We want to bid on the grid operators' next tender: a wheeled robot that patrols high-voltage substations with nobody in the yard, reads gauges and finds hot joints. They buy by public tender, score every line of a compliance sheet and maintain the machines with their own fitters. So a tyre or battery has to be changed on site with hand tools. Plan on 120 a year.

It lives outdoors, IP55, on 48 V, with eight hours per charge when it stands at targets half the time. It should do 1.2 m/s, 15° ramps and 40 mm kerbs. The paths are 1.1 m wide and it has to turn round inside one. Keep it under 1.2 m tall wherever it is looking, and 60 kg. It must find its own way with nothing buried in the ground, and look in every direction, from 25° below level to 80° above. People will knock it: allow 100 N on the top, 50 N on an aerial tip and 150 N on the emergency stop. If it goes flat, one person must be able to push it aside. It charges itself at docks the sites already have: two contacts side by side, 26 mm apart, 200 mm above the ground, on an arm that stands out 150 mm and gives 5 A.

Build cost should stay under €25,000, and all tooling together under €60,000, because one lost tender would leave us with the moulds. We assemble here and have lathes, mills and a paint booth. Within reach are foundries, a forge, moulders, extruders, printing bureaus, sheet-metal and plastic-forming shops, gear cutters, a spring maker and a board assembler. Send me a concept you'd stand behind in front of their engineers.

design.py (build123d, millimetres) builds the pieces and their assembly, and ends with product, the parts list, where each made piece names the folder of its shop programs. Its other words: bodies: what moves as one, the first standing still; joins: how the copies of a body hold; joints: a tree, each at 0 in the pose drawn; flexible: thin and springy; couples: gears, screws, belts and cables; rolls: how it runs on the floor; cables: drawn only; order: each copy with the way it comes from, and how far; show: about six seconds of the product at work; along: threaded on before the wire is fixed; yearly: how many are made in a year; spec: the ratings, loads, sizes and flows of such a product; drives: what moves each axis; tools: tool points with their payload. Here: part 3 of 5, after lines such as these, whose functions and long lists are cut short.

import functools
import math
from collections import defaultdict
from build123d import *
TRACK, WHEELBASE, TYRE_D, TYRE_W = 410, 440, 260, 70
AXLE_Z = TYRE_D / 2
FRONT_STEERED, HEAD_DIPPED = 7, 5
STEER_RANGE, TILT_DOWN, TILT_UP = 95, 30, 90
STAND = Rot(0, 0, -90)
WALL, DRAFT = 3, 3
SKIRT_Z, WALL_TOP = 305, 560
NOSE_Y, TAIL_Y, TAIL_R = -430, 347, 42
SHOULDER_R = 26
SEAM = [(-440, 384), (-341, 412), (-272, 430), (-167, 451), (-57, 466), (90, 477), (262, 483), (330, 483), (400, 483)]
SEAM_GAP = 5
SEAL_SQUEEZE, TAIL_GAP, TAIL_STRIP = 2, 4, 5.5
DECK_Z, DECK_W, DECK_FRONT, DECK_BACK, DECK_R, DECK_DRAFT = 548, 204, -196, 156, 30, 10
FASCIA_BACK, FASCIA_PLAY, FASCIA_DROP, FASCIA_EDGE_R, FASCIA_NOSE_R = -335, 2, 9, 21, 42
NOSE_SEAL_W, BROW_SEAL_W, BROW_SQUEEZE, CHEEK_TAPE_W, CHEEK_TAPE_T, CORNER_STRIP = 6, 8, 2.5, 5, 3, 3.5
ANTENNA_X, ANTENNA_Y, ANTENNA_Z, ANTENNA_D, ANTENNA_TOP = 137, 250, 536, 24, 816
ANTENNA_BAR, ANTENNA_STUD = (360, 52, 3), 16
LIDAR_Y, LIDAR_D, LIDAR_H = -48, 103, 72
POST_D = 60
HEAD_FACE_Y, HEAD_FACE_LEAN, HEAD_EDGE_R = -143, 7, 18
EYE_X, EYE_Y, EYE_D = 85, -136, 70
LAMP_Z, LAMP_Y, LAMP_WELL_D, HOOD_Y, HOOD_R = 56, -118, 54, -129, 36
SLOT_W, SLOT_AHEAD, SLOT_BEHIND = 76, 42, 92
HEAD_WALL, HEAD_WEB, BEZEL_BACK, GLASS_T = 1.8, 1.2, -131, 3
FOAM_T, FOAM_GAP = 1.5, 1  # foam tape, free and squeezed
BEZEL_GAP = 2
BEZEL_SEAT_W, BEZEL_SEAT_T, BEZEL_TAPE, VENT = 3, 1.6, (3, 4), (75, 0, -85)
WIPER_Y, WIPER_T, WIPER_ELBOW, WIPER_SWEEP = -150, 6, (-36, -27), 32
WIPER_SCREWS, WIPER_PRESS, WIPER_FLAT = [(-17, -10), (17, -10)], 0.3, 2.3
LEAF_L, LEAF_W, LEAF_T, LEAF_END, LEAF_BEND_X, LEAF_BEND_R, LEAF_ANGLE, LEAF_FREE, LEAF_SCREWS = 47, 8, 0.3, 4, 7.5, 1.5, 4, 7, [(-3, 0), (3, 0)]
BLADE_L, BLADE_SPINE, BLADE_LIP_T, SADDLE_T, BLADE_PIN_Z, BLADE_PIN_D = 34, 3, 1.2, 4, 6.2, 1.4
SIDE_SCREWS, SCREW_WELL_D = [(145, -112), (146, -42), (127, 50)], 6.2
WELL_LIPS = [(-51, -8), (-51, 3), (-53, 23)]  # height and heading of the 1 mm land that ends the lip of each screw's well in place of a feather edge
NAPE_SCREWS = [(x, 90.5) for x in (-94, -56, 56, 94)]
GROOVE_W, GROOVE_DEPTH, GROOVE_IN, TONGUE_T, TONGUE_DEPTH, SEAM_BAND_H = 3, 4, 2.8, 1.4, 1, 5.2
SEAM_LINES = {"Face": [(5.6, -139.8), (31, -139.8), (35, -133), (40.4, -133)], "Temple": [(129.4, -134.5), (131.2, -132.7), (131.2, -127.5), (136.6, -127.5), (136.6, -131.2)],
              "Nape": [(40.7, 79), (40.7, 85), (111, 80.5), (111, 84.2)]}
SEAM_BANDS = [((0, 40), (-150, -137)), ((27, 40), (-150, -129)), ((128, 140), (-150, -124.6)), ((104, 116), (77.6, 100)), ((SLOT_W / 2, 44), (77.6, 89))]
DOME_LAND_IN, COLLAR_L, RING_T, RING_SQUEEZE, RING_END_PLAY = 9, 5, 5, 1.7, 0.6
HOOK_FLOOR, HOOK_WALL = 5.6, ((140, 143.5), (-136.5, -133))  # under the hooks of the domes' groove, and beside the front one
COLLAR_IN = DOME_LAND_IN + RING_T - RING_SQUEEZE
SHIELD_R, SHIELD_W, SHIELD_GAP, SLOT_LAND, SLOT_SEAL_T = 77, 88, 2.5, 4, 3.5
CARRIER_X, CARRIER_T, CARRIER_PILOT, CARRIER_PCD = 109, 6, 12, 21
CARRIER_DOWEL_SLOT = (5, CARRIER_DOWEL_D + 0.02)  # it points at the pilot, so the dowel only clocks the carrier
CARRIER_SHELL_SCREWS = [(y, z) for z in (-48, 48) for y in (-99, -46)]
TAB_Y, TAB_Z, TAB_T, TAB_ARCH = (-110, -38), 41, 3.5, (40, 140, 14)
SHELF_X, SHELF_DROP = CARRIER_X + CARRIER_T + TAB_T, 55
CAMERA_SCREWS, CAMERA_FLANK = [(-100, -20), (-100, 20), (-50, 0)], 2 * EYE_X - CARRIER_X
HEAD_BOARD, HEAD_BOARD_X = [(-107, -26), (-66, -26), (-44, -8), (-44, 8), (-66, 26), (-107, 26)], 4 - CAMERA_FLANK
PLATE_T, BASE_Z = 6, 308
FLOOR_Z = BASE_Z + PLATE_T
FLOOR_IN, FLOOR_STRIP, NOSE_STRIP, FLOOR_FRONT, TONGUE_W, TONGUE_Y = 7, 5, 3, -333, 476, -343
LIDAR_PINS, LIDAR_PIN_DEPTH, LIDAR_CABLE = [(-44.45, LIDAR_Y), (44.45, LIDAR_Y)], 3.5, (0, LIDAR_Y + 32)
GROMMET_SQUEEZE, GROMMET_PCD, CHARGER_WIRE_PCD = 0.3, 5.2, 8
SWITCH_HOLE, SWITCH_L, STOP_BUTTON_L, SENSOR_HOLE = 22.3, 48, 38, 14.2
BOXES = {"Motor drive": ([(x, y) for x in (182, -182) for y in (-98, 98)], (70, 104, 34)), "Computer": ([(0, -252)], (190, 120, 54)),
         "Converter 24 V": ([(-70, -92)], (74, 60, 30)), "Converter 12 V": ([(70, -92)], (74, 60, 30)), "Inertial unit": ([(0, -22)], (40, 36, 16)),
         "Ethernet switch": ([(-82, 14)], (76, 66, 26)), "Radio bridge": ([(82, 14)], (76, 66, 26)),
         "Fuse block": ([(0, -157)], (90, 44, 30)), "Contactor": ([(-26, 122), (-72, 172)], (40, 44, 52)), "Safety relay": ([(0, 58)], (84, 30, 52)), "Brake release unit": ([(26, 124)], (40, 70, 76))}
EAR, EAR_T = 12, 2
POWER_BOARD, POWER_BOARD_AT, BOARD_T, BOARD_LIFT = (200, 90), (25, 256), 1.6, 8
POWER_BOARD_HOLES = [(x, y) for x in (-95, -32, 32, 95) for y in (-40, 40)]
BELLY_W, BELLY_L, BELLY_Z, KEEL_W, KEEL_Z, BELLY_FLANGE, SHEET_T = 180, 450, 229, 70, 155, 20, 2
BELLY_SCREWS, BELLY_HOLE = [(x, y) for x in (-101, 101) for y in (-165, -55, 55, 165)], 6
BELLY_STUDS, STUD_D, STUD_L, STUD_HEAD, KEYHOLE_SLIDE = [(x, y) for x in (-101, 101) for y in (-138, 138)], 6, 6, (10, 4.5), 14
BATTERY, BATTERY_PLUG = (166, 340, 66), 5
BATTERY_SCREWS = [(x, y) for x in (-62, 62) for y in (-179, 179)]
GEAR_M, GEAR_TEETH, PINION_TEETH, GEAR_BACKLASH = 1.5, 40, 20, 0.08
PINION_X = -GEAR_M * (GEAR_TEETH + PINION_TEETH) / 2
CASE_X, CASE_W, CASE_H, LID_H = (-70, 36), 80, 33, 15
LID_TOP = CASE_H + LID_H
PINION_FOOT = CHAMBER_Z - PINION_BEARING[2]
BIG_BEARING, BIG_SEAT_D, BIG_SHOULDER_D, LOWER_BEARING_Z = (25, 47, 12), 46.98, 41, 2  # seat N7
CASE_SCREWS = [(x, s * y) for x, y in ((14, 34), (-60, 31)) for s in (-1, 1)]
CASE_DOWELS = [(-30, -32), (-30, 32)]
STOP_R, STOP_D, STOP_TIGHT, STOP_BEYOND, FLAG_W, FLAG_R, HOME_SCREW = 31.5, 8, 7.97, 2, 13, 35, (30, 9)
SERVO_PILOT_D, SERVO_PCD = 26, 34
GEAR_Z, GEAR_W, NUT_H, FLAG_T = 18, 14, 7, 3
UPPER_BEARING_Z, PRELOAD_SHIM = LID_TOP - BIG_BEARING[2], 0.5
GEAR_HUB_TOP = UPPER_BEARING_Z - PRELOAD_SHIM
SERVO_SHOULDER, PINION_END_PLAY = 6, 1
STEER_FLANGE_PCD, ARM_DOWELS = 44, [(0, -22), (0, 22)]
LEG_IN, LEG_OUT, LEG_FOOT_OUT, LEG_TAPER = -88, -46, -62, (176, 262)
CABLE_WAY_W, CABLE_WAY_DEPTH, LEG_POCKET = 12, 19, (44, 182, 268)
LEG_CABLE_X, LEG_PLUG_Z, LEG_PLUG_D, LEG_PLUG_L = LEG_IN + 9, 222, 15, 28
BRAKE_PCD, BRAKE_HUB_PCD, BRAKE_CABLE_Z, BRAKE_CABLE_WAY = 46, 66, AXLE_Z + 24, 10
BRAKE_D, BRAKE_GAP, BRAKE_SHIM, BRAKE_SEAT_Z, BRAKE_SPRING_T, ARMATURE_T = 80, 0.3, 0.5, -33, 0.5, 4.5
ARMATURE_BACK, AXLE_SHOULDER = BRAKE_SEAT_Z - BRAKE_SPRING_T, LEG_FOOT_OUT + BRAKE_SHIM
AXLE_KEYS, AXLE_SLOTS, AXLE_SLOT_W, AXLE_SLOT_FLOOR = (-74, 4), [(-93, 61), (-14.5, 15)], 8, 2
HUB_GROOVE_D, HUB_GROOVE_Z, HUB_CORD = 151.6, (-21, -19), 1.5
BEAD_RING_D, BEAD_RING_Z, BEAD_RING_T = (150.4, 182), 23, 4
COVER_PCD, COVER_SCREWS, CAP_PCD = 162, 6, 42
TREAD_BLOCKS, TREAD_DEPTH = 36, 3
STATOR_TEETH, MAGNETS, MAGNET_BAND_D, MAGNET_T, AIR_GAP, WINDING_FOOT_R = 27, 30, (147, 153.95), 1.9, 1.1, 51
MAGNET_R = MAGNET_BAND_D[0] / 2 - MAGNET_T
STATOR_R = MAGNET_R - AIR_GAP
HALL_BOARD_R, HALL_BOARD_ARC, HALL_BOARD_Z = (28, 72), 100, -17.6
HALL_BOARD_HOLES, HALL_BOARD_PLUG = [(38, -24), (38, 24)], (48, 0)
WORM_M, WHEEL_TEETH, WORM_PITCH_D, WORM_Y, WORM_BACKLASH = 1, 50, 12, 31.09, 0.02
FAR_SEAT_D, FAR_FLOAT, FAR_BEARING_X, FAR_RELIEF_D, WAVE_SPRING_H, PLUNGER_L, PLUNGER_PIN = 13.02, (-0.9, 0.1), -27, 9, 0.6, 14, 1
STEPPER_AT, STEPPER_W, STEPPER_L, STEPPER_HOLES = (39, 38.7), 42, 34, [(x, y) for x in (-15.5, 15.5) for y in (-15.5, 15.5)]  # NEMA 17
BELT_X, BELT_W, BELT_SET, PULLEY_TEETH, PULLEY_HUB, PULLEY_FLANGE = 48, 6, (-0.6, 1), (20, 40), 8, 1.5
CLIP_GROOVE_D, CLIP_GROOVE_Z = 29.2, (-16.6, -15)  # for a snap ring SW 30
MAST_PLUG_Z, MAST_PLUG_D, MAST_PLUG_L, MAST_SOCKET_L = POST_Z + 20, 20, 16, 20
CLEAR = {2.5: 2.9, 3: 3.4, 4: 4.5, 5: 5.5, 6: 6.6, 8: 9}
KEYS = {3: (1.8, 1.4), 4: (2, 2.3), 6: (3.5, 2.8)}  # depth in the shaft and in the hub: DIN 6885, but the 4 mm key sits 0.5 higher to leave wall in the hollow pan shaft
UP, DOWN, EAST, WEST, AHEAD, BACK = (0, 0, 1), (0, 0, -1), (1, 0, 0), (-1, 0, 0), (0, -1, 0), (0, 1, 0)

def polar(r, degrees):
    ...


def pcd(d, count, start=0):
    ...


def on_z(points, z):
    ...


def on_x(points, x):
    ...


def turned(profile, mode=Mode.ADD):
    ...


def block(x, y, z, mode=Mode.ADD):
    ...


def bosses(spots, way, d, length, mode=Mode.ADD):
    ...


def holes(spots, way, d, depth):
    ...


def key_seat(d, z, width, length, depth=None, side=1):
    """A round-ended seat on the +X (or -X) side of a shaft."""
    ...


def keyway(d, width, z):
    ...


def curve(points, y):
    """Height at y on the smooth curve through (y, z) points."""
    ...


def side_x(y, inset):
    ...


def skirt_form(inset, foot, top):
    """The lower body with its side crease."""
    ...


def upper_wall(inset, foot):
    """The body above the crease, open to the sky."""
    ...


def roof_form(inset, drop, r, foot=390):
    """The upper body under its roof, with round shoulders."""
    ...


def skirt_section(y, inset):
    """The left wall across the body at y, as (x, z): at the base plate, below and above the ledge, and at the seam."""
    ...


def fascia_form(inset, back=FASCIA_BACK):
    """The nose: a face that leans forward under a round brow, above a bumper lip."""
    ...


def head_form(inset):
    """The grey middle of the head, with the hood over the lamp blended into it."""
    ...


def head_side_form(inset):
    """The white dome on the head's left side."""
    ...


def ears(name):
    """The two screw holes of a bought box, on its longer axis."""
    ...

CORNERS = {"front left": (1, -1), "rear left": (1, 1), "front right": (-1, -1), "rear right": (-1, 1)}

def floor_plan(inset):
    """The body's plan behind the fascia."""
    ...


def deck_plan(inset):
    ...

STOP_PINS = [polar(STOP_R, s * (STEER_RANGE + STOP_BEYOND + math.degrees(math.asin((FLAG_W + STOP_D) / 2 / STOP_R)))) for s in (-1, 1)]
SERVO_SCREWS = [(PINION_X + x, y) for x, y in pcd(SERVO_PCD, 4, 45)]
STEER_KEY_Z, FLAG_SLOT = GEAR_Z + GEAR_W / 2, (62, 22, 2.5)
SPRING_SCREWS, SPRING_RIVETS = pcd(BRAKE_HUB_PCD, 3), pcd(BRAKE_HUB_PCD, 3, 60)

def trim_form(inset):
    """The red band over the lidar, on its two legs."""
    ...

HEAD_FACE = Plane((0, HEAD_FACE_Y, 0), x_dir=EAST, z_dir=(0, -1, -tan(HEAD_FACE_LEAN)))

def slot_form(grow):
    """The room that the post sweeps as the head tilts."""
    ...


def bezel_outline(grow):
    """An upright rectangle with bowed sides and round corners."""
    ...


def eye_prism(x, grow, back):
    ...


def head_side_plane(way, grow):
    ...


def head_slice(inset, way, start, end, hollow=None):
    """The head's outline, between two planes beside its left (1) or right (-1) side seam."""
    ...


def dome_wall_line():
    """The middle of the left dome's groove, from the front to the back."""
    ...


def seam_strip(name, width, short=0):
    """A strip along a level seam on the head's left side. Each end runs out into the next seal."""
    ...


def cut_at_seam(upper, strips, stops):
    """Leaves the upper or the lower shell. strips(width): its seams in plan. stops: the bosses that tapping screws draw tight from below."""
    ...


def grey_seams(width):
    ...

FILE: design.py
def head_half(up):
    with BuildPart() as land:  # for the slot's seal
        bosses([(-80, 0, 0)], EAST, 2 * (SHIELD_R + SHIELD_GAP + HEAD_WEB), 160)
        add(slot_form(SLOT_LAND), mode=Mode.INTERSECT)
    with BuildPart() as inside:  # the arched tabs for the carriers, the slot's rim, the seams' bands and collars, and the seats of bezels, boot and vent
        for way in (1, -1):
            block((way * (CARRIER_X + CARRIER_T), way * SHELF_X), TAB_Y, (up * TAB_Z, up * 90))
        with BuildSketch(Plane.YZ):
            with Locations((sum(TAB_Y) / 2, 0)):
                RectangleRounded(*TAB_ARCH)
        extrude(amount=SHELF_X + 1, both=True, mode=Mode.SUBTRACT)
        add([slot_form(HEAD_WEB), land.part])
        for way in (1, -1):
            add(eye_prism(way * EYE_X, BEZEL_GAP + HEAD_WEB, BEZEL_BACK + BEZEL_SEAT_T))
            for (x0, x1), y in SEAM_BANDS:
                block((way * x0, way * x1), y, (-SEAM_BAND_H, FOAM_GAP + HEAD_WALL))
            block((way * SLOT_W / 2, way * 116), (83, 100), (-HEAD_WEB, FOAM_GAP + HEAD_WALL))
            with BuildSketch(Plane.XY.offset(-SEAM_BAND_H)):
                trace(Edge.make_line(*[(way * x, y) for x, y in SEAM_LINES["Nape"][1:3]]), GROOVE_W + 2 * HEAD_WEB)
            extrude(amount=SEAM_BAND_H + FOAM_GAP + HEAD_WALL, dir=UP)
        bosses(on_z(NAPE_SCREWS, 0), (0, 0, up), 8.6, 14 if up > 0 else 60)
        bosses([(0, SEAM_BANDS[0][1][1], 0)], AHEAD, 15.6, 10)
        holes([(-80, 0, 0)], EAST, 2 * (SHIELD_R + SHIELD_GAP), 160)
        bosses([VENT], DOWN, 14, 5)
        add(head_form(1), mode=Mode.INTERSECT)
    with BuildPart() as half:
        add(head_form(0))
        add(head_form(HEAD_WALL), mode=Mode.SUBTRACT)
        add(inside.part)
        for way in (1, -1):
            add(head_slice(1.5, way, -FOAM_GAP - HEAD_WEB, -FOAM_GAP, COLLAR_IN + HEAD_WEB))
            split(bisect_by=head_side_plane(way, -FOAM_GAP))
            with BuildPart():
                add(head_slice(COLLAR_IN, way, -FOAM_GAP, COLLAR_L))
                with BuildPart(mode=Mode.SUBTRACT):
                    add(head_slice(COLLAR_IN + HEAD_WEB, way, -2 * FOAM_GAP, COLLAR_L + 1))
                    for _, y in SEAM_BANDS[2:4]:
                        block((-160, 160), y, (-SEAM_BAND_H, FOAM_GAP + HEAD_WALL), Mode.SUBTRACT)
        add(slot_form(0), mode=Mode.SUBTRACT)
        for way in (1, -1):
            add(eye_prism(way * EYE_X, BEZEL_GAP, BEZEL_BACK + 0.1), mode=Mode.SUBTRACT)
            add(eye_prism(way * EYE_X, -BEZEL_SEAT_W, BEZEL_BACK + BEZEL_SEAT_T + 0.2), mode=Mode.SUBTRACT)
            holes(on_x([(y, z) for y, z in CARRIER_SHELL_SCREWS if z * up > 0], way * CARRIER_X), (way, 0, 0), CLEAR[4], CARRIER_T + TAB_T + 1)
        holes([(0, HEAD_FACE_Y + 7, 0)], AHEAD, 12, 11)
        holes([(0, LAMP_Y + 3, LAMP_Z)], AHEAD, LAMP_WELL_D + 0.2, 44)
        holes([VENT], DOWN, 3, 5)
        cut_at_seam(up > 0, grey_seams, NAPE_SCREWS)  # two halves that close round the gearbox
    return half.part


def make_upper_head():
    return head_half(1)


def make_lower_head():
    return head_half(-1)


def make_lamp_well():
    with BuildPart() as well:
        bosses([(0, LAMP_Y + 3, LAMP_Z)], AHEAD, LAMP_WELL_D, 44)
        add(head_form(0), mode=Mode.INTERSECT)
        holes([(0, LAMP_Y, LAMP_Z)], AHEAD, LAMP_WELL_D - 4, 40)
        holes([(0, LAMP_Y + 5, LAMP_Z)], AHEAD, 24.2, 10)
    return well.part


def make_wiper_bracket():
    with BuildPart() as bracket:
        block((-23, 23), (HEAD_FACE_Y, HEAD_FACE_Y + 8.8), (-19, -8))
        bosses([(x, HEAD_FACE_Y + 15, z) for x, z in WIPER_SCREWS], AHEAD, 8, 12)
        split(bisect_by=HEAD_FACE.offset(-HEAD_WALL - 0.05), keep=Keep.BOTTOM)
        holes([(x, HEAD_FACE_Y + 15, z) for x, z in WIPER_SCREWS], AHEAD, 2.3, 9)
    return bracket.part


def shelf_plan(side):
    """The level part of a shelf, from where its bend ends."""
    x = SHELF_X + 2 * SHEET_T
    with BuildSketch() as plan_view:
        corners = [(x, TAB_Y[0]), (x + 12, TAB_Y[0]), (x + 12, -117), (148, -117), (150, -42), (134.2, 45), (129.6, 55), (x, 55), (x, 42), (x + 1, 40), (x + 1, TAB_Y[1]), (x, TAB_Y[1])]
        Polygon(*[(side * u, y) for u, y in corners][::side], align=None)
        with Locations(*[(side * u, y) for u, y in SIDE_SCREWS]):
            Circle(CLEAR[3] / 2, mode=Mode.SUBTRACT)
    return plan_view.sketch


def shelf(side):  # carries the side shells
    with BuildPart() as bracket:
        extrude(shelf_plan(side), amount=SHEET_T, dir=DOWN)
        with BuildSketch(Plane.XZ.offset(-TAB_Y[1])):
            with BuildLine():
                FilletPolyline(*[(side * (SHELF_X + x), z) for x, z in ((SHEET_T / 2, -SHELF_DROP), (SHEET_T / 2, -SHEET_T / 2), (2 * SHEET_T + 0.5, -SHEET_T / 2))], radius=1.5 * SHEET_T)
            trace(line_width=SHEET_T)
        extrude(amount=TAB_Y[1] - TAB_Y[0])
        holes(on_x(CARRIER_SHELL_SCREWS[:2], side * SHELF_X), (side, 0, 0), 5, SHEET_T)
    return bracket.part


def make_left_shelf():
    return shelf(1)


def make_right_shelf():
    return shelf(-1)


def side_shell(upper, left):
    with BuildPart() as inside:  # the land, the seam's band and the screws' bosses
        add(head_slice(-1, 1, -1, COLLAR_L + RING_END_PLAY))
        with BuildSketch():
            trace(dome_wall_line(), 2 * GROOVE_IN)
        extrude(amount=SEAM_BAND_H, both=True)
        bosses([dome_wall_line() @ t - Vector(0, 0, HOOK_FLOOR) for t in (0, 1)], UP, GROOVE_W + 1, 2 * HOOK_FLOOR)
        block(*HOOK_WALL, (-HOOK_FLOOR, HOOK_FLOOR))
        add(head_slice(DOME_LAND_IN, 1, -2, COLLAR_L + RING_END_PLAY), mode=Mode.SUBTRACT)
        bosses(on_z(SIDE_SCREWS, 0 if upper else -SHEET_T), UP if upper else DOWN, 9, 70)
        add(head_side_form(1), mode=Mode.INTERSECT)
        split(bisect_by=head_side_plane(1, 0), keep=Keep.BOTTOM)
    with BuildPart() as side:
        add(head_side_form(0))
        add(head_side_form(HEAD_WALL), mode=Mode.SUBTRACT)
        add(inside.part)
        cut_at_seam(upper, functools.partial(seam_strip, "Dome"), SIDE_SCREWS)
        if not upper:
            for (x, y), (z, angle) in zip(SIDE_SCREWS, WELL_LIPS):
                with BuildSketch(Plane.XY.offset(z)):
                    with Locations(Location((x, y), angle)):
                        Rectangle(SCREW_WELL_D, SCREW_WELL_D - 1, align=(Align.MIN, Align.CENTER))
                extrude(amount=-15, mode=Mode.SUBTRACT)
        if not left:
            mirror(about=Plane.YZ, mode=Mode.REPLACE)
    return side.part


def make_upper_left_side():
    return side_shell(True, True)


def make_lower_left_side():
    return side_shell(False, True)


def make_upper_right_side():
    return side_shell(True, False)


def make_lower_right_side():
    return side_shell(False, False)


def make_eye_bezel():
    with BuildPart() as bezel:
        add(eye_prism(0, 0, BEZEL_BACK))
        split(bisect_by=HEAD_FACE.offset(1.5), keep=Keep.BOTTOM)
        with BuildSketch(HEAD_FACE.offset(1.6)):
            add(bezel_outline(-3))
        with BuildSketch(Plane.XZ.offset(-EYE_Y + 1)):
            RectangleRounded(EYE_D + 0.2, EYE_D + 0.2, EYE_D / 2)
        loft(ruled=True, mode=Mode.SUBTRACT)
        holes([(0, BEZEL_BACK, 0)], AHEAD, EYE_D - 0.4, 10)
        holes([(0, BEZEL_BACK, 0)], AHEAD, EYE_D + 6, BEZEL_BACK - EYE_Y)
    return bezel.part


WIPER_LEAF_SCREWS = [(WIPER_ELBOW[0] + x, WIPER_ELBOW[1]) for x, _ in LEAF_SCREWS]
LEAF_TIP = Pos(LEAF_BEND_X, 0, LEAF_T / 2) * Rot(0, -LEAF_ANGLE, 0) * Pos(LEAF_L - LEAF_BEND_X, 0, 0)


def make_wiper_arm():
    with BuildPart() as arm:
        with BuildSketch():
            Circle(10)
            SlotCenterPoint(Vector(WIPER_ELBOW) / 2, WIPER_ELBOW, 13)
            Circle(3.1, mode=Mode.SUBTRACT)
            with Locations((0, WIPER_FLAT + 0.1)):
                Rectangle(6, 2, align=(Align.CENTER, Align.MIN))
        extrude(amount=WIPER_T)
        holes(on_z(WIPER_LEAF_SCREWS, 0), UP, 2.5, WIPER_T)
    return arm.part


def make_wiper_leaf():
    """The spring that carries the blade and presses it on the glass."""
    with BuildPart() as leaf:
        with BuildSketch(Plane.XZ):
            with BuildLine():
                end = (LEAF_TIP * Pos(LEAF_END, 0)).position
                FilletPolyline((LEAF_SCREWS[0][0] - LEAF_END, LEAF_T / 2), (LEAF_BEND_X, LEAF_T / 2), (end.X, end.Z), radius=LEAF_BEND_R + LEAF_T / 2)
            trace(line_width=LEAF_T)
        extrude(amount=LEAF_W / 2, both=True)
        holes(on_z(LEAF_SCREWS, 0), UP, CLEAR[2.5], LEAF_T)
        with Locations(LEAF_TIP):
            Cylinder(CLEAR[2.5] / 2, 1, mode=Mode.SUBTRACT)
    return leaf.part


def make_camera_carrier():
    with BuildPart() as carrier:
        with BuildSketch() as outline:
            Polygon((-110, -55), (-36, -55), (19, -15), (19, 15), (-36, 55), (-110, 55), align=None)
            fillet(outline.vertices(), 7)
            with Locations((-75, 0)):
                RectangleRounded(32, 72, 8, mode=Mode.SUBTRACT)
            with Locations((0, -CARRIER_PCD / 2)):
                SlotOverall(*CARRIER_DOWEL_SLOT, rotation=90, mode=Mode.SUBTRACT)
        extrude(amount=CARRIER_T)
        for d, spots in ((CARRIER_PILOT, [(0, 0)]), (CLEAR[4], pcd(CARRIER_PCD, 3, 90)), (4, CARRIER_SHELL_SCREWS), (CLEAR[4], CAMERA_SCREWS)):
            holes(on_z(spots, 0), UP, d, CARRIER_T)
    return carrier.part


def make_slot_shield():
    with BuildPart() as shield:
        bosses([(0, 0, -SHIELD_R - 1)], UP, POST_D + 5, 17)
        bosses([(-SHIELD_W / 2, 0, 0)], EAST, 2 * SHIELD_R - 1, SHIELD_W, Mode.INTERSECT)
        with BuildSketch(Plane.YZ):
            Circle(SHIELD_R)
            Circle(SHIELD_R - 2, mode=Mode.SUBTRACT)
        extrude(amount=SHIELD_W / 2, both=True)
        holes([(0, 0, 0)], DOWN, POST_D + 0.3, 100)
    return shield.part


# ================================================================ circuit boards
def board(outline, spots, hole=3.2):
    with BuildPart() as bare:
        extrude(outline, amount=BOARD_T)
        holes(on_z(spots, 0), UP, hole, BOARD_T)
    return bare.part


def make_power_board():
    with BuildSketch() as outline:
        Rectangle(*POWER_BOARD)
    return board(outline.sketch, POWER_BOARD_HOLES)


def make_stepper_board():
    with BuildSketch() as outline:
        Rectangle(STEPPER_W, STEPPER_W)
    return board(outline.sketch, STEPPER_HOLES)


def make_hall_board():
    with BuildSketch() as outline:
        with BuildLine():
            arcs = [ThreePointArc(*[polar(r, s * HALL_BOARD_ARC / 2) for s in (-1, 0, 1)]) for r in HALL_BOARD_R]
            for t in (0, 1):
                Line(arcs[0] @ t, arcs[1] @ t)
        make_face()
    return board(outline.sketch, HALL_BOARD_HOLES)


def make_head_board():
    with BuildSketch() as outline:
        Polygon(*HEAD_BOARD, align=None)
    return board(outline.sketch, CAMERA_SCREWS, 4.3)


# ================================================================ bought parts
def tube(outer, inner, z0, z1):
    with BuildPart() as part:
        turned([(inner, z0), (outer, z0), (outer, z1), (inner, z1)])
    return part.part


def revolved(*profile):
    with BuildPart() as part:
        turned(list(profile))
    return part.part


def hex_socket(m, top, depth):
    with BuildSketch(Plane.XY.offset(top)) as socket:
        RegularPolygon({2.5: 1.5, 3: 2, 4: 2.5, 5: 3, 6: 4, 8: 5}[m] / 2, 6, major_radius=False)
    extrude(socket.sketch, amount=-depth, mode=Mode.SUBTRACT)

def screw(standard, m, length):
    cap, button, pan = {3: 5.5, 4: 7, 5: 8.5, 6: 10, 8: 13}.get(m), 1.9 * m, 1.89 * m
    head = {"ISO4762": [(m, 0), (cap, 0), (cap, m, 0.1 * m), (0, m)], "ISO7380": [(m, 0), (button, 0), (button, 0.08 * m), (0.9 * button, 0.22 * m), (0.8 * m, 0.55 * m), (0, 0.55 * m)],
            "ISO10642": [(m, -0.62 * m), (2.24 * m, 0), (0, 0)], "ISO4026": [(m, 0), (0, 0)], "TAPPING": [(m, 0), (pan, 0), (pan, 0.45 * m), (1.25 * m, 0.83 * m), (0, 0.83 * m)]}[standard]
    tip = [(0.2 * m, -length), (m, 0.8 * m - length)] if standard == "TAPPING" else [(m, -length, 0.12 * m)]
    with BuildPart() as part:
        turned([(0, -length), *tip, *head])
        if standard != "TAPPING":
            hex_socket(m, head[-1][1], 0.4 * m)
    return part.part


def nut(m, flats, height):
    with BuildPart() as part:
        with BuildSketch():
            RegularPolygon(flats / 2, 6, major_radius=False)
            Circle(m / 2, mode=Mode.SUBTRACT)
        extrude(amount=height)
    return part.part


def stop_nut(m, flats, height, collar):  # with a nylon insert
    with BuildPart() as part:
        add(nut(m, flats, height))
        turned([(m, height), (flats - 0.6, height), (flats - 0.6, collar, 0.7), (m, collar)])
    return part.part


def lock_nut():  # DIN 981, KM5
    with BuildPart() as part:
        turned([(25, 0), (38, 0, 1.5), (38, NUT_H, 0.5), (25, NUT_H)])
        with PolarLocations(19, 4, 45):
            Box(4, 5, 2 * NUT_H + 2, mode=Mode.SUBTRACT)
    return part.part


def circlip():  # snap ring SW 30, without lugs: it spreads to 34.6 across
    with BuildPart() as part:
        turned([(CLIP_GROOVE_D, 0), (CLIP_GROOVE_D + 4.6, 0), (CLIP_GROOVE_D + 4.6, 1.5), (CLIP_GROOVE_D, 1.5)])
        block((0, 20), (-2, 2), (0, 1.5), Mode.SUBTRACT)
    return part.part


def shoulder_stud():
    with BuildPart() as part:
        turned([(0, -STUD_L - 8), (5, -STUD_L - 8, 0.6), (5, -STUD_L), (STUD_D, -STUD_L), (STUD_D, 0), (STUD_HEAD[0], 0), (*STUD_HEAD, 0.5), (0, STUD_HEAD[1])])
        hex_socket(5, STUD_HEAD[1], 2.5)
    return part.part


def spring_plunger():
    with BuildPart() as part:
        turned([(0, -PLUNGER_L), (6, -PLUNGER_L, 0.7), (6, 0), (0, 0)])
        bosses([(0, 0, -PLUNGER_L)], DOWN, 2.7, PLUNGER_PIN)
        hex_socket(5, 0, 2.5)
    return part.part


def key(width, length):
    """Origin on the key's floor; its length lies along Z."""
    with BuildPart() as part:
        with BuildSketch(Plane((0, 0, 0), x_dir=UP, z_dir=EAST)):
            SlotOverall(length, width)
        extrude(amount=width)
    return part.part


def dowel(d, length):
    return revolved((0, 0), (d, 0, 0.1 * d), (d, length, 0.1 * d), (0, length))


def inner_ring(bore, outside, width):
    return tube(bore + 0.32 * (outside - bore), bore, 0, width)


def outer_ring(bore, outside, width):
    inner, land = bore + 0.32 * (outside - bore) + 0.1, outside - 0.3 * (outside - bore)
    return revolved((inner, 0.3), (land, 0.3), (land, 0), (outside, 0), (outside, width), (land, width), (land, width - 0.3), (inner, width - 0.3))


def lip_seal(bore, outside, width):  # DIN 3760, with the oversize of its rubber jacket
    return revolved((outside + 0.3, 0), (outside + 0.3, width), (outside - 3, width), (outside - 3, 1.5), (bore + 4, 1.5), (bore + 3, width - 1), (bore, width - 2), (bore + 1.5, 0))


def tyre():  # its bead is drawn free: the rim stretches it 2% and the bead ring pinches it
    r = TYRE_D / 2
    with BuildPart() as part:
        with BuildSketch(Plane.XZ) as section:
            with BuildLine():
                Polyline((r - 4, TYRE_W / 2 - 3), (r - 16, TYRE_W / 2), (96, TYRE_W / 2), (92.5, TYRE_W / 2 - 3), (92.5, 23.7), (83.5, 23.7), (83.5, -23.7), (92.5, -23.7), (92.5, 3 - TYRE_W / 2), (96, -TYRE_W / 2),
                         (r - 16, -TYRE_W / 2), (r - 4, 3 - TYRE_W / 2))
                ThreePointArc((r - 4, 3 - TYRE_W / 2), (r, 0), (r - 4, TYRE_W / 2 - 3))
            make_face()
            fillet(section.vertices().filter_by(lambda v: v.X > r - 5), 5)
            with Locations(*[(r, z) for z in (-19, -6, 6, 19)]):
                Rectangle(2 * TREAD_DEPTH + 2, 2.5, mode=Mode.SUBTRACT)
        revolve(axis=Axis.Z)
        with PolarLocations(0, TREAD_BLOCKS):
            for side in (1, -1):
                with Locations(Location((r, 0, side * 29), (0, -side * 18, 0))):
                    Box(13, 4, 19, mode=Mode.SUBTRACT)
                with Locations(Rot(0, 0, 180 / TREAD_BLOCKS) * Location((r, 0, side * 12.5), (20, 0, 0))):
                    Box(2 * TREAD_DEPTH + 1, 2.5, 13, mode=Mode.SUBTRACT)
    return part.part


def stator():  # wound teeth on a pressed carrier
    with BuildPart() as part:
        turned([(27.95, -6), (40, -6), (40, 0), (96, 0), (96, -9), (104, -9), (104, 11), (96, 11), (96, 3), (40, 3), (40, 14), (27.95, 14)])
        with PolarLocations(0, STATOR_TEETH):
            block((WINDING_FOOT_R, STATOR_R - 3), (-5.25, 5.25), (-15, 17))
            block((STATOR_R - 3.2, STATOR_R), (-7, 7), (-9, 11))
        bosses(on_z([(-x, y) for x, y in HALL_BOARD_HOLES], HALL_BOARD_Z), UP, 7, -HALL_BOARD_Z + 1)
        holes(on_z([(-x, y) for x, y in HALL_BOARD_HOLES], HALL_BOARD_Z), UP, 3, 8)
        keyway(28, 6, (-6, 14))
    return part.part


def magnet_ring():  # magnets in a steel band
    with BuildPart() as part:
        turned([*[(d, -13) for d in MAGNET_BAND_D], *[(d, 13) for d in MAGNET_BAND_D[::-1]]])
        with PolarLocations(MAGNET_R, MAGNETS):
            Box(MAGNET_T + 0.5, 13.5, 26, align=(Align.MIN, Align.CENTER, Align.CENTER))
    return part.part


def brake_field():  # its magnet pulls the armature across the gap, until the coil cancels the field
    pole = ARMATURE_BACK - ARMATURE_T - BRAKE_GAP
    with BuildPart() as part:
        turned([(29, LEG_FOOT_OUT), (BRAKE_D, LEG_FOOT_OUT, 1), (BRAKE_D, pole), (55, pole), (55, -45), (29, -45)])
        holes(on_z(pcd(BRAKE_PCD, 3), LEG_FOOT_OUT), UP, 4, 9)
    return part.part


def brake_armature():  # riveted to its spring; the screws' heads stand clear in its holes
    face = ARMATURE_BACK - ARMATURE_T
    with BuildPart() as part:
        turned([(54, face), (BRAKE_D - 1.5, face), (BRAKE_D - 1.5, ARMATURE_BACK), (54, ARMATURE_BACK)])
        holes(on_z(SPRING_SCREWS, face), UP, 7, ARMATURE_T)
        bosses(on_z(SPRING_RIVETS, ARMATURE_BACK), UP, 3, BRAKE_SPRING_T)
        bosses(on_z(SPRING_RIVETS, BRAKE_SEAT_Z), UP, 5, 1)
    return part.part


def brake_spring():  # a flat ring that carries the torque, and bends between screws and rivets
    with BuildPart() as part:
        turned([(57, ARMATURE_BACK), (75, ARMATURE_BACK), (75, BRAKE_SEAT_Z), (57, BRAKE_SEAT_Z)])
        holes(on_z(SPRING_SCREWS, ARMATURE_BACK), UP, 3.1, BRAKE_SPRING_T)
        holes(on_z(SPRING_RIVETS, ARMATURE_BACK), UP, 3, BRAKE_SPRING_T)
    return part.part


def v_ring():  # VA-85; its bore is drawn into the sleeve that stretches it, and its lip into the face that it runs on
    return revolved((82, -9), (92, -9), (95, -4.2), (87, -3.8), (96, -0.8), (96, 0.3), (84.4, -3.2), (82, -3.4))


def leg_plug(socket_half):
    """One half of the round connector in the leg, from the face where the two meet."""
    if socket_half:
        return revolved((11, 0), (LEG_PLUG_D, 0), (LEG_PLUG_D, LEG_PLUG_L, 2), (0, LEG_PLUG_L), (0, 10), (11, 10))
    return revolved((0, -LEG_PLUG_L), (LEG_PLUG_D, -LEG_PLUG_L, 2), (LEG_PLUG_D, 0), (10.9, 0), (10.9, 9.5, 0.5), (0, 9.5))


def plug_clip():
    with BuildPart() as part:
        block((LEG_PLUG_D / 2 + 0.8, LEG_IN + CABLE_WAY_DEPTH - LEG_CABLE_X), (-8, 8), (0, 12))
        turned([(LEG_PLUG_D - 0.1, 0), (LEG_PLUG_D + 2.4, 0), (LEG_PLUG_D + 2.4, 12), (LEG_PLUG_D - 0.1, 12)])
        block((-10, -3.5), (-10, 10), (0, 12), Mode.SUBTRACT)
    return part.part


def mast_socket():
    with BuildPart() as part:
        turned([(0, -MAST_SOCKET_L), (22.9, -MAST_SOCKET_L, 0.5), (22.9, 0), (30, 0), (30, 2), (16.4, 2, 1.5), (16.4, -7), (0, -7)])
        block((6.5, 9), (-1, 1), (-7, 0))
    return part.part


def mast_plug():
    with BuildPart() as part:
        turned([(0, -6), (16, -6, 1), (16, 2.5), (MAST_PLUG_D + 4, 2.5), (MAST_PLUG_D + 4, 8), (MAST_PLUG_D, 8), (MAST_PLUG_D, MAST_PLUG_L, 0.5), (0, MAST_PLUG_L)])
        block((6.2, 9), (-1.3, 1.3), (-6, 1), Mode.SUBTRACT)
    return part.part


def servo():  # 40 mm planetary gearbox under a 40 mm servo motor
    with BuildPart() as part:
        turned([(12.2, -2), (25.96, -2), (25.96, 0), (40, 0, 0.5), (40, 40), (0, 40), (0, 10), (12.2, 10)])
        with BuildSketch(Plane.XY.offset(40)):
            RectangleRounded(40, 40, 5)
        extrude(amount=68)
        turned([(0, 108), (38, 108), (38, 126, 2), (0, 126)])
        block((-32, -19), (-9, 9), (84, 102))
        holes(on_z(pcd(SERVO_PCD, 4, 45), 0), UP, 4, 8)
    return part.part


def servo_shaft():
    with BuildPart() as part:
        turned([(0, -30), (9.98, -30, 0.4), (9.98, -SERVO_SHOULDER), (12, -SERVO_SHOULDER), (12, 9.9), (0, 9.9)])
        key_seat(10, -19, 2.98, 16, KEYS[3][0])  # P9
    return part.part


def home_switch():
    with BuildPart() as part:
        block((-4.5, 4.5), (-17, 4.5), (0, 6))
        block((-5, 5), (-3.5, 5), (3, 7), Mode.SUBTRACT)
        holes([(0, 0, 0)], UP, CLEAR[3], 3)
    return part.part


def stepper():
    with BuildPart() as part:
        with BuildSketch() as outline:
            Rectangle(STEPPER_W, STEPPER_W)
            chamfer(outline.vertices(), 4)
        extrude(amount=-STEPPER_L)
        bosses([(0, 0, 0)], UP, 22, 2)
        holes([(0, 0, 2)], DOWN, 5.1, 30)
        holes(on_z(STEPPER_HOLES, 0), DOWN, 3, 6)
        holes(on_z(STEPPER_HOLES, -STEPPER_L), UP, 3, 6)
    return part.part


def pulley(teeth, bore):  # GT2; Z = 0 is the belt's near edge
    pitch_d = 2 * teeth / math.pi
    with BuildPart() as part:
        turned([(bore, -PULLEY_HUB), (16, -PULLEY_HUB), (16, -PULLEY_FLANGE), (max(pitch_d + 4, 17), -PULLEY_FLANGE), (max(pitch_d + 4, 17), -0.5), (pitch_d - 0.5, -0.5), (pitch_d - 0.5, BELT_W + 0.5), (pitch_d + 4, BELT_W + 0.5),
                (pitch_d + 4, BELT_W + PULLEY_FLANGE), (bore, BELT_W + PULLEY_FLANGE)])
        holes([(0, 0, -4.7)], EAST, 3, 8)
    return part.part


def belt():
    """On the motor plate's plane."""
    def loop(grow):
        (big, r0), (small, r1) = (Vector(WORM_Y, 0), PULLEY_TEETH[1] / math.pi + grow), (Vector(STEPPER_AT), PULLEY_TEETH[0] / math.pi + grow)
        along = (small - big).normalized()
        left, right = (along.rotate(Axis.Z, s * math.degrees(math.acos((r0 - r1) / (small - big).length))) for s in (1, -1))
        return Face(Wire([Edge.make_three_point_arc(big + left * r0, big - along * r0, big + right * r0), Edge.make_line(big + right * r0, small + right * r1),
                          Edge.make_three_point_arc(small + right * r1, small + along * r1, small + left * r1), Edge.make_line(small + left * r1, big + left * r0)]))
    with BuildPart() as part:
        extrude(loop(0.9), amount=BELT_W, dir=UP)
        extrude(loop(-0.25), amount=BELT_W, dir=UP, mode=Mode.SUBTRACT)
    return part.part


def grommet(d, cable_d, spots, length=PLATE_T):
    """A rubber plug, 0.6 over its hole, with a tight way for each cable."""
    with BuildPart() as part:
        turned([(0, -length), (d + 0.6, -length, 0.6), (d + 0.6, 0), (d + 3, 0), (d + 3, 1.5), (0, 1.5)])
        holes(on_z(spots, -length), UP, cable_d - GROMMET_SQUEEZE, 2 * length)
    return part.part


def head_tape(way):
    """The ring round a collar."""
    return head_slice(COLLAR_IN - RING_T, way, -FOAM_GAP, COLLAR_L, COLLAR_IN)


def flat_tape(outline, thickness=FOAM_T):
    """Tape about its middle plane, so that it can be turned over for the other side."""
    with BuildPart() as part:
        extrude(outline, amount=thickness / 2, both=True)
    return part.part


def groove_tape(name):
    """Its ends butt on the bezel's tape, the collar's ring, the slot's seal or the wiper's boot."""
    with BuildPart() as cord:
        add(flat_tape(seam_strip(name, GROOVE_W, 1.1), GROOVE_DEPTH))
        add(eye_prism(EYE_X, BEZEL_GAP, BEZEL_BACK + 0.1), mode=Mode.SUBTRACT)
    return cord.part


def bezel_tape():
    with BuildPart() as part:
        with BuildSketch(Plane.XZ.offset(-BEZEL_BACK)):
            add(bezel_outline(BEZEL_TAPE[0]))
            add(bezel_outline(0), mode=Mode.SUBTRACT)
        extrude(amount=BEZEL_TAPE[1])
    return part.part


def slot_seal(upper):
    """On the slot's rim; its slippery face wipes the shield."""
    with BuildPart() as part:
        with BuildSketch(Plane.YZ):
            Circle(SHIELD_R + SHIELD_GAP)
            Circle(SHIELD_R + SHIELD_GAP - SLOT_SEAL_T, mode=Mode.SUBTRACT)
        extrude(amount=SHIELD_W / 2, both=True)
        add(slot_form(SLOT_LAND), mode=Mode.INTERSECT)
        add(slot_form(0), mode=Mode.SUBTRACT)
        split(bisect_by=Plane.XY.offset(FOAM_GAP / 2), keep=Keep.TOP if upper else Keep.BOTTOM)
    return part.part


def neck_foot_tape():
    with BuildSketch() as outline:
        add(trim_form(0).faces().group_by(Axis.Z)[0].sort_by(Axis.X)[-1].translate((0, 0, -DECK_Z - FOAM_GAP)))
        offset(amount=-WALL, mode=Mode.SUBTRACT)
    return flat_tape(outline.sketch)


def deck_tape():
    with BuildPart() as part:
        with BuildSketch():
            add(deck_plan(10))
            add(deck_plan(18), mode=Mode.SUBTRACT)
        extrude(amount=FOAM_T)
    return part.part


def floor_seal():
    """Closes the gap between the base plate's edge and the shell against spray."""
    with BuildPart() as part:
        with BuildSketch():
            add(floor_plan(FLOOR_IN - FLOOR_STRIP))
            add(floor_plan(FLOOR_IN), mode=Mode.SUBTRACT)
        extrude(amount=PLATE_T, dir=UP)
    return part.part


CHEEK_TAPE_Y = FASCIA_BACK - CHEEK_TAPE_W / 2


def brow_seal():
    """Lies over the fascia's top and shoulders. The roof comes down on it."""
    with BuildPart() as part:
        add(roof_form(WALL + FASCIA_PLAY - CHEEK_TAPE_T, WALL - BROW_SQUEEZE, SHOULDER_R - WALL))
        block((-300, 300), (FASCIA_BACK - BROW_SEAL_W, FASCIA_BACK), (SEAM[1][1] - 0.5, WALL_TOP), Mode.INTERSECT)
        add(fascia_form(0, FASCIA_BACK + 5), mode=Mode.SUBTRACT)
    return part.part


def cheek_tape():
    """Runs down the fascia's side, from the brow seal over the ledge to the base plate. X = 0 at its top."""
    inner, outer = (skirt_section(CHEEK_TAPE_Y - 1, WALL + FASCIA_PLAY - t) for t in (0, CHEEK_TAPE_T))
    with BuildPart() as part:
        with BuildSketch(Plane.XZ):
            Polygon(*[(x - inner[-1][0], z) for x, z in outer + inner[::-1]], align=None)
        extrude(amount=CHEEK_TAPE_W / 2, both=True)
    return part.part


def corner_seal():
    """Wraps the step in the base plate's edge, and joins nose seal, cheek tape and floor seal. About its middle plane, so that it can be turned over."""
    x, edge, front = TONGUE_W / 2, side_x(FLOOR_FRONT, FLOOR_IN - FLOOR_STRIP + 0.4), FLOOR_FRONT - NOSE_STRIP
    with BuildPart() as part:
        with BuildSketch():
            Polygon((x, TONGUE_Y + 1), (x + CORNER_STRIP, TONGUE_Y + 1), (x + CORNER_STRIP, front), (edge, front), (edge, FLOOR_FRONT), (x, FLOOR_FRONT), align=None)
        extrude(amount=(PLATE_T + NOSE_STRIP) / 2, both=True)
        chamfer(part.edges().filter_by(Axis.Y).group_by(Axis.X)[1], 1.8)
    return part.part


def belly_gasket():
    with BuildPart() as part:
        with BuildSketch():
            RectangleRounded(BELLY_W + 2 * BELLY_FLANGE, BELLY_L + 6, 4)
            RectangleRounded(BELLY_W - 2 * SHEET_T, BELLY_L - 10, 3, mode=Mode.SUBTRACT)
        extrude(amount=FOAM_T, dir=DOWN)
        holes(on_z(BELLY_SCREWS, 0), DOWN, 9.6, FOAM_T)
        holes(on_z(BELLY_STUDS, 0), DOWN, STUD_D + 0.5, FOAM_T)
    return part.part


def tail_seal():
    """On the left half's rear edge; the right half squeezes it by 27%. Its notched top presses on the shell seal's bead and lip."""
    rim = curve(SEAM, TAIL_Y) - SEAM_GAP / 2
    with BuildPart() as part:
        add(skirt_form(0.2, SKIRT_Z, rim - SEAL_SQUEEZE + 0.7))
        add(skirt_form(TAIL_STRIP + 0.2, SKIRT_Z - 5, 505), mode=Mode.SUBTRACT)
        block((TAIL_GAP / 2 - TAIL_STRIP, TAIL_GAP / 2), (0, 400), (FLOOR_Z, 600), Mode.INTERSECT)
        add(upper_wall(WALL + 0.8, rim - 5.5), mode=Mode.SUBTRACT)
    return part.part


def ring_lug():
    with BuildPart() as part:
        turned([(5.3, -1), (10, -1), (10, 0), (5.3, 0)])
        block((-2.5, 2.5), (4, 10), (-1, 0))
        bosses([(0, 8, -2.5)], BACK, 5.4, 9)
    return part.part


def slip_ring():
    with BuildPart() as part:
        turned([(0, -2.5), (44, -2.5), (44, 0), (22, 0), (22, 26), (8.2, 26), (8.2, 4), (0, 4)])
        holes(on_z(pcd(35, 3, 90), 0), DOWN, CLEAR[3], 3)
    return part.part


def lidar():
    with BuildPart() as part:
        turned([(0, 0), (LIDAR_D, 0, 1), (LIDAR_D, 18), (LIDAR_D - 7, 18), (LIDAR_D - 7, 54), (LIDAR_D, 54), (LIDAR_D, LIDAR_H, 2), (0, LIDAR_H)])
        holes([(0, 0, 0)], UP, 6.35, 8)  # 1/4-20
        bosses([(x, 0, 0) for x, _ in LIDAR_PINS], DOWN, 4, 3)
    return part.part


def camera(lens_d):
    """Its lens looks along -Y; holes on both flanks."""
    half = CARRIER_X - EYE_X
    with BuildPart() as part:
        block((-half, half), (-110, -34), (-30, 30))
        chamfer(part.edges().filter_by(Axis.Y), 4)
        bosses([(0, -110, 0)], AHEAD, lens_d, 18)
        holes([(0, -128, 0)], BACK, lens_d - 6, 2)
        for way in (1, -1):
            holes(on_x(CAMERA_SCREWS, way * half), (-way, 0, 0), 4, 8)
    return part.part


def wiper_motor():
    y = HEAD_FACE_Y + 15
    with BuildPart() as part:
        block((-12, 12), (y - 6, y + 24), (-16, 10))
        block((-21, 21), (y, y + 2), (-14, -6))
        holes([(x, y, z) for x, z in WIPER_SCREWS], BACK, 3.2, 2)
        holes([(0, y - 6, 0)], BACK, 8.1, 10)
    return part.part


def wiper_shaft():
    with BuildPart() as part:
        bosses([(0, WIPER_Y, 0)], BACK, 8, HEAD_FACE_Y + 18.9 - WIPER_Y)
        bosses([(0, WIPER_Y, 0)], AHEAD, 6, WIPER_T - 0.4)
        block((-3, 3), (WIPER_Y - WIPER_T, WIPER_Y), (WIPER_FLAT, 3), Mode.SUBTRACT)
        holes([(0, WIPER_Y - WIPER_T, 0)], BACK, 3, 8)
    return part.part


LEAF = Plane((WIPER_ELBOW[0], WIPER_Y, WIPER_ELBOW[1]), x_dir=WEST, z_dir=BACK).location
SADDLE = LEAF_TIP * Pos(0, 0, LEAF_T / 2)
BLADE_PIN = (SADDLE * Pos(0, 0, BLADE_PIN_Z)).position


def wiper_saddle():
    """Its lips straddle the leaf's end, and the blade rocks on its pin."""
    with BuildPart() as part:
        block((-LEAF_END, LEAF_END), (-LEAF_W / 2 - 1, LEAF_W / 2 + 1), (-0.8, 2))
        block((-LEAF_END, LEAF_END), (-LEAF_W / 2 - 0.1, LEAF_W / 2 + 0.1), (-0.8, 0), Mode.SUBTRACT)
        block((-LEAF_END, LEAF_END), (-2.8, 2.8), (2, BLADE_PIN_Z + 1.6))
        block((-LEAF_END, LEAF_END), (-BLADE_SPINE / 2 - 0.1, BLADE_SPINE / 2 + 0.1), (SADDLE_T, 10), Mode.SUBTRACT)
        bosses([(0, -2, BLADE_PIN_Z)], BACK, BLADE_PIN_D, 4)
        holes([(0, 0, 0)], UP, 2.5, SADDLE_T)
    return part.part


def wiper_spine():
    with BuildPart() as part:
        with BuildSketch():
            SlotCenterToCenter(BLADE_L, BLADE_SPINE)
        extrude(amount=BLADE_SPINE / 2, both=True)
        holes([(0, -BLADE_SPINE, 0)], BACK, BLADE_PIN_D + 0.06, 2 * BLADE_SPINE)
    return part.part


def wiper_blade():  # a thin lip, drawn into the glass by what it folds over
    with BuildPart() as part:
        with BuildSketch(Plane.XY.offset(BLADE_SPINE / 2)):
            SlotCenterToCenter(BLADE_L, BLADE_LIP_T)
        extrude(amount=EYE_Y - WIPER_Y + WIPER_PRESS - BLADE_PIN.Z - BLADE_SPINE / 2)
    return part.part


def wiper_boot():
    return revolved((7.7, -7.6), (14, -7.6), (14, -6.1), (12.5, -6.1), (12.5, 0.6), (20, 0.6), (20, 6.5, 1.5), (8.6, 6.5), (8.6, 2), (7.7, 2))


def box_unit(name):
    """A cased unit with two screw ears and a row of sockets on top."""
    length, width, height = BOXES[name][1]
    with BuildPart() as part:
        with BuildSketch():
            RectangleRounded(length, width, 3)
        extrude(amount=height - 6)
        with BuildSketch():
            RectangleRounded(length + 2 * EAR if length > width else 20, 20 if length > width else width + 2 * EAR, 4)
        extrude(amount=EAR_T)
        holes(on_z(ears(name), 0), UP, CLEAR[4], EAR_T)
        block((3 - length / 2, length / 2 - 3), (-6, 6), (height - 6, height))
        if width >= 100:
            with GridLocations(10, width / 2 + 6, length // 10, 2):
                Box(2, width / 2 - 16, height, align=(Align.CENTER, Align.CENTER, Align.MIN))
    return part.part


def battery():
    with BuildPart() as part:
        with BuildSketch():
            RectangleRounded(*BATTERY[:2], 8)
        extrude(amount=BATTERY[2])
        block((-20, 20), (BATTERY[1] / 2, BATTERY[1] / 2 + BATTERY_PLUG), (15, 35))
        for x, y in BATTERY_SCREWS:  # lugs outside the cells' room
            block((x - 10, x + 10), (y - 10, y + 10), (0, 8))
        holes(on_z(BATTERY_SCREWS, 0), UP, 5, 8)
    return part.part


def antenna():
    return revolved((0, -ANTENNA_STUD), (16, -ANTENNA_STUD), (16, 0), (ANTENNA_D + 6, 0), (ANTENNA_D + 6, 2, 0.5), (ANTENNA_D - 1, 2), (ANTENNA_D - 1, 26), (ANTENNA_D, 26), (ANTENNA_D, ANTENNA_TOP - ANTENNA_Z, 1.5), (0, ANTENNA_TOP - ANTENNA_Z))


def panel_switch(knob_d, length=SWITCH_L):  # for a 22 mm hole
    return revolved((0, -length), (20, -length), (20, -14), (22, -14), (22, 0), (30, 0), (30, 6), (20, 6), (20, 14), (knob_d, 14), (knob_d, 24, 4), (0, 24))


# ================================================================ where the copies stand, what joins them, and in what order they go in
at, BODIES, JOINS, JOINTS, COUPLES, DRIVES, SCREWS = defaultdict(list), defaultdict(list, chassis=[]), [], [], [], [], {}


def put(piece, body, place):
    at[piece].append(STAND * place)
    BODIES[body].append(name := f"{piece}-{len(at[piece])}")
    return name


def facing(spot, way, x_dir=None):
    return Plane(spot, x_dir=x_dir, z_dir=way).location


def point(frame, *spot):
    return [round(v, 3) for v in (frame * Pos(*spot)).position]


def standing(frame, *spot):
    return point(STAND * frame, *spot)


def heading(frame, way):
    return [round(v, 5) for v in (STAND * frame * Pos(way)).position - (STAND * frame).position]


def step(names, frame=Pos(), way=UP, travel=0):
    return {"put": names if isinstance(names, list) else [names], **({"from": heading(frame, way), "travel": travel} if travel else {})}


def group(name, steps, frame, way, travel):
    return [{"group": name, "steps": steps}, step("@" + name, frame, way, travel)]


def join(kind, first, *others):
    JOINS.extend([first, other, kind] for other in others)


def screws(standard, m, length, body, frame, spots, way, sunk=0):
    """Screws whose heads face the given way, as one step."""
    piece = f"{dict(ISO4762='Cap', ISO7380='Button', ISO10642='Countersunk', ISO4026='Set', TAPPING='Tapping')[standard]} screw {'M' * (standard != 'TAPPING')}{m}x{length}"
    SCREWS[piece] = standard, m, length
    return step([put(piece, body, frame * facing(spot, way)) for spot in spots], frame, way, length + sunk + 6)


def bearing(size, inner_body, outer_body, place):
    return [put(f"Bearing {size} inner", inner_body, place), put(f"Bearing {size} outer", outer_body, place)]


def grommets(piece, host, body, frame, spots, way, across=BACK):
    """Pressed in from the given side."""
    names = [put(piece, body, frame * facing(spot, way, across)) for spot in spots]
    join("press", host, *names)
    return step(names, frame, way, 12)


def hinge(name, on, moves, frame, way=UP, **more):
    JOINTS.append({"name": name, "type": "hinge", "on": on, "moves": moves, "at": standing(frame, 0, 0, 0), "axis": heading(frame, way), **more})


def corner_frames(corner):
    """The corner of the chassis, the leg as steered, and its axle."""
    sx, sy = CORNERS[corner]
    fixed = Pos(sx * TRACK / 2, sy * WHEELBASE / 2) * Rot(0, 0, 90 - 90 * sx)
    steered = fixed * Rot(0, 0, FRONT_STEERED * (sy < 0))
    return fixed, steered, steered * Pos(0, 0, AXLE_Z) * Rot(0, 90, 0)


def steering_unit(corner):
    leg, fast = f"{corner} leg", f"{corner} pinion"
    angle = FRONT_STEERED * (CORNERS[corner][1] < 0)
    unit, turning = (frame * Pos(0, 0, FLOOR_Z) for frame in corner_frames(corner)[:2])
    motor = unit * Pos(PINION_X, 0, LID_TOP)
    rotor = motor * Rot(0, 0, 180 / PINION_TEETH - angle * GEAR_TEETH / PINION_TEETH)
    case, lid = put("Steering case", "chassis", unit), put("Steering lid", "chassis", unit * Pos(0, 0, CASE_H))
    shaft, gear = put("Steering shaft", leg, turning), put("Steering gear", leg, turning)
    lower, upper = (bearing(7005, leg, "chassis", unit * Pos(0, 0, z)) for z in (LOWER_BEARING_Z, UPPER_BEARING_Z))  # back to back, their pressure centres 64 apart
    foot = bearing(6803, fast, "chassis", unit * Pos(PINION_X, 0, PINION_FOOT))  # takes 70% of the tooth force off the gearbox
    seal, gear_key = put("Steering seal", "chassis", unit * Pos(0, 0, 0.5 - PLATE_T)), put("Key 6x16", leg, turning * Pos(12.5 - KEYS[6][0], 0, STEER_KEY_Z))
    drive = [put("Steering servo", "chassis", motor), put("Steering servo shaft", fast, rotor)]
    pinion, pinion_key = put("Steering pinion", fast, rotor * Pos(0, 0, -LID_TOP)), put("Key 3x16", fast, rotor * Pos(5 - KEYS[3][0], 0, -19))
    dowels, stops = ([put(piece, "chassis", unit * Pos(x, y, z)) for x, y in spots] for piece, spots, z in (("Dowel 5x20", CASE_DOWELS, CASE_H - 8), ("Dowel 8x24", STOP_PINS, LID_TOP - 13)))
    leg_dowels = [put("Dowel 5x20", leg, turning * Pos(x, y, -28)) for x, y in ARM_DOWELS]
    join("press", case, lower[1], foot[1], seal, *dowels)
    join("press", pinion, foot[0])
    join("press", lid, upper[1], *stops)
    join("press", shaft, lower[0], upper[0], gear_key, *leg_dowels)
    join("press", drive[1], pinion_key)
    join("glue", shaft, liner := put("Cable liner", leg, turning))  # its foot is plugged with sealant round the cable
    hinge(f"{corner} steering", "chassis", leg, unit, range=[-STEER_RANGE - angle, STEER_RANGE - angle])
    hinge(f"{corner} servo", "chassis", fast, motor)
    COUPLES.append({"follows": f"{corner} servo", "drive": f"{corner} steering", "ratio": -GEAR_TEETH / PINION_TEETH, "between": [pinion, gear]})
    DRIVES.append({"joint": f"{corner} steering", "by": drive, "rated": 10, "peak": 25, "speed": 90})
    lid_steps = [step(lid), step(stops, travel=20), step(drive, travel=45), screws("ISO4762", 4, 16, "chassis", unit, on_z(SERVO_SCREWS, CASE_H + 5), DOWN, 5),
                 {"put": [pinion_key], "path": [heading(rotor, (2, 0, 0)), [0, 0, -30]]},
                 step(put("Home switch", "chassis", unit * Pos(*HOME_SCREW, LID_TOP)), travel=15), screws("ISO4762", 3, 8, "chassis", unit, [(*HOME_SCREW, LID_TOP + 3)], UP)]
    return [step(case), step(dowels, travel=15), step(foot, travel=30), step(pinion, travel=35), step(lower, way=DOWN, travel=30), step(seal, way=DOWN, travel=15), step(shaft, way=DOWN, travel=90), step(liner, travel=90), step(leg_dowels, way=DOWN, travel=15),
            {"put": [gear_key], "path": [heading(turning, (5, 0, 0)), [0, 0, 60]]}, step(gear, travel=60), step(put("Preload shim", leg, turning * Pos(0, 0, GEAR_HUB_TOP)), travel=40),
            *group(f"{corner} lid", lid_steps, unit, UP, 70), step(upper, travel=150),
            screws("ISO4762", 5, 25, "chassis", unit, on_z(CASE_SCREWS, LID_TOP), UP),
            *[step(put(piece, leg, turning * Pos(0, 0, LID_TOP + z)), travel=135) for piece, z in (("Lock nut", 0), ("Stop flag", NUT_H), ("Lock nut", NUT_H + FLAG_T))]]

def motor_wheel(corner):
    leg, wheel, (sx, sy) = f"{corner} leg", f"{corner} wheel", CORNERS[corner]
    fixed = corner_frames(corner)[2]
    rolling = fixed * Rot(0, 0, 0 if sy > 0 else 68)
    axle, wound, rim, magnets = put("Axle", leg, fixed), put("Stator", leg, fixed), put("Rim", wheel, rolling), put("Magnet ring", wheel, rolling)
    cover, tyre_copy, seal = put("Motor cover", wheel, rolling), put("Tyre", wheel, rolling), put("Axle seal", wheel, rolling * Pos(0, 0, -42.5))
    inner, outer = (bearing(6005, leg, wheel, fixed * Pos(0, 0, z)) for z in (-35, 23))
    keys = [put("Key 6x16", leg, fixed * Pos(d / 2 - KEYS[6][0], 0, z)) for d, z in zip((20, 28), AXLE_KEYS)]
    track, hall = put("Encoder ring", wheel, rolling * Pos(0, 0, -23)), put("Hall board", leg, fixed * Pos(0, 0, HALL_BOARD_Z) * Rot(0, 180, 0))
    join("press", axle, wound, *keys)
    join("press", rim, outer[1], tyre_copy)  # the tyre is stretched on, and the bead ring pinches it against the motor cover
    join("press", cover, inner[1], seal)  # both outer rings turn in warm aluminium, so they also get retaining compound
    join("glue", rim, magnets)
    join("glue", cover, track)
    hinge(wheel, leg, wheel, fixed, (0, 0, sx))
    DRIVES.append({"joint": wheel, "by": [wound, magnets], "rated": 7, "peak": 18, "speed": 620, "brake": True})
    core = [step(axle), step(keys[1], fixed, EAST, 15), step(wound, fixed, UP, 60), step(hall, fixed, DOWN, 110),
            screws("ISO7380", 3, 6, leg, fixed, [(-x, y, HALL_BOARD_Z - BOARD_T) for x, y in HALL_BOARD_HOLES], DOWN)]
    side = [step(cover), step(seal, fixed, UP, 30), step(inner, fixed, UP, 25), step(track, fixed, UP, 10), step(put("Hub O-ring", wheel, rolling * Pos(0, 0, sum(HUB_GROOVE_Z) / 2)), fixed, UP, 10)]
    armature, spring = put("Brake armature", f"{corner} armature", rolling), put("Brake spring", wheel, rolling)
    JOINTS.append({"name": f"{corner} brake", "type": "slide", "on": wheel, "moves": f"{corner} armature", "at": standing(fixed, 0, 0, ARMATURE_BACK), "axis": heading(fixed, DOWN),
                   "range": [0, BRAKE_GAP], "flexes": spring, "holds_by": "load"})  # drawn released
    return [step(rim), step(outer, fixed, DOWN, 70), step(magnets, fixed, DOWN, 50), *group(f"{corner} stator", core, fixed, DOWN, 70),
            *group(f"{corner} motor cover", side, fixed, DOWN, 110), screws("ISO7380", 4, 12, wheel, rolling, on_z(pcd(COVER_PCD, COVER_SCREWS), -27), DOWN),
            step([armature, spring], fixed, DOWN, 95), screws("ISO7380", 3, 6, wheel, rolling, on_z(SPRING_SCREWS, ARMATURE_BACK), DOWN, ARMATURE_T),
            step(put("Brake shim", leg, fixed * Pos(0, 0, LEG_FOOT_OUT)), fixed, DOWN, 60), step(keys[0], fixed, EAST, 15), step(tyre_copy, fixed, UP, 90),
            step(put("Bead ring", wheel, rolling * Pos(0, 0, BEAD_RING_Z)), fixed, UP, 30), screws("ISO7380", 4, 12, wheel, rolling, on_z(pcd(COVER_PCD, COVER_SCREWS), BEAD_RING_Z + BEAD_RING_T), UP)], rolling
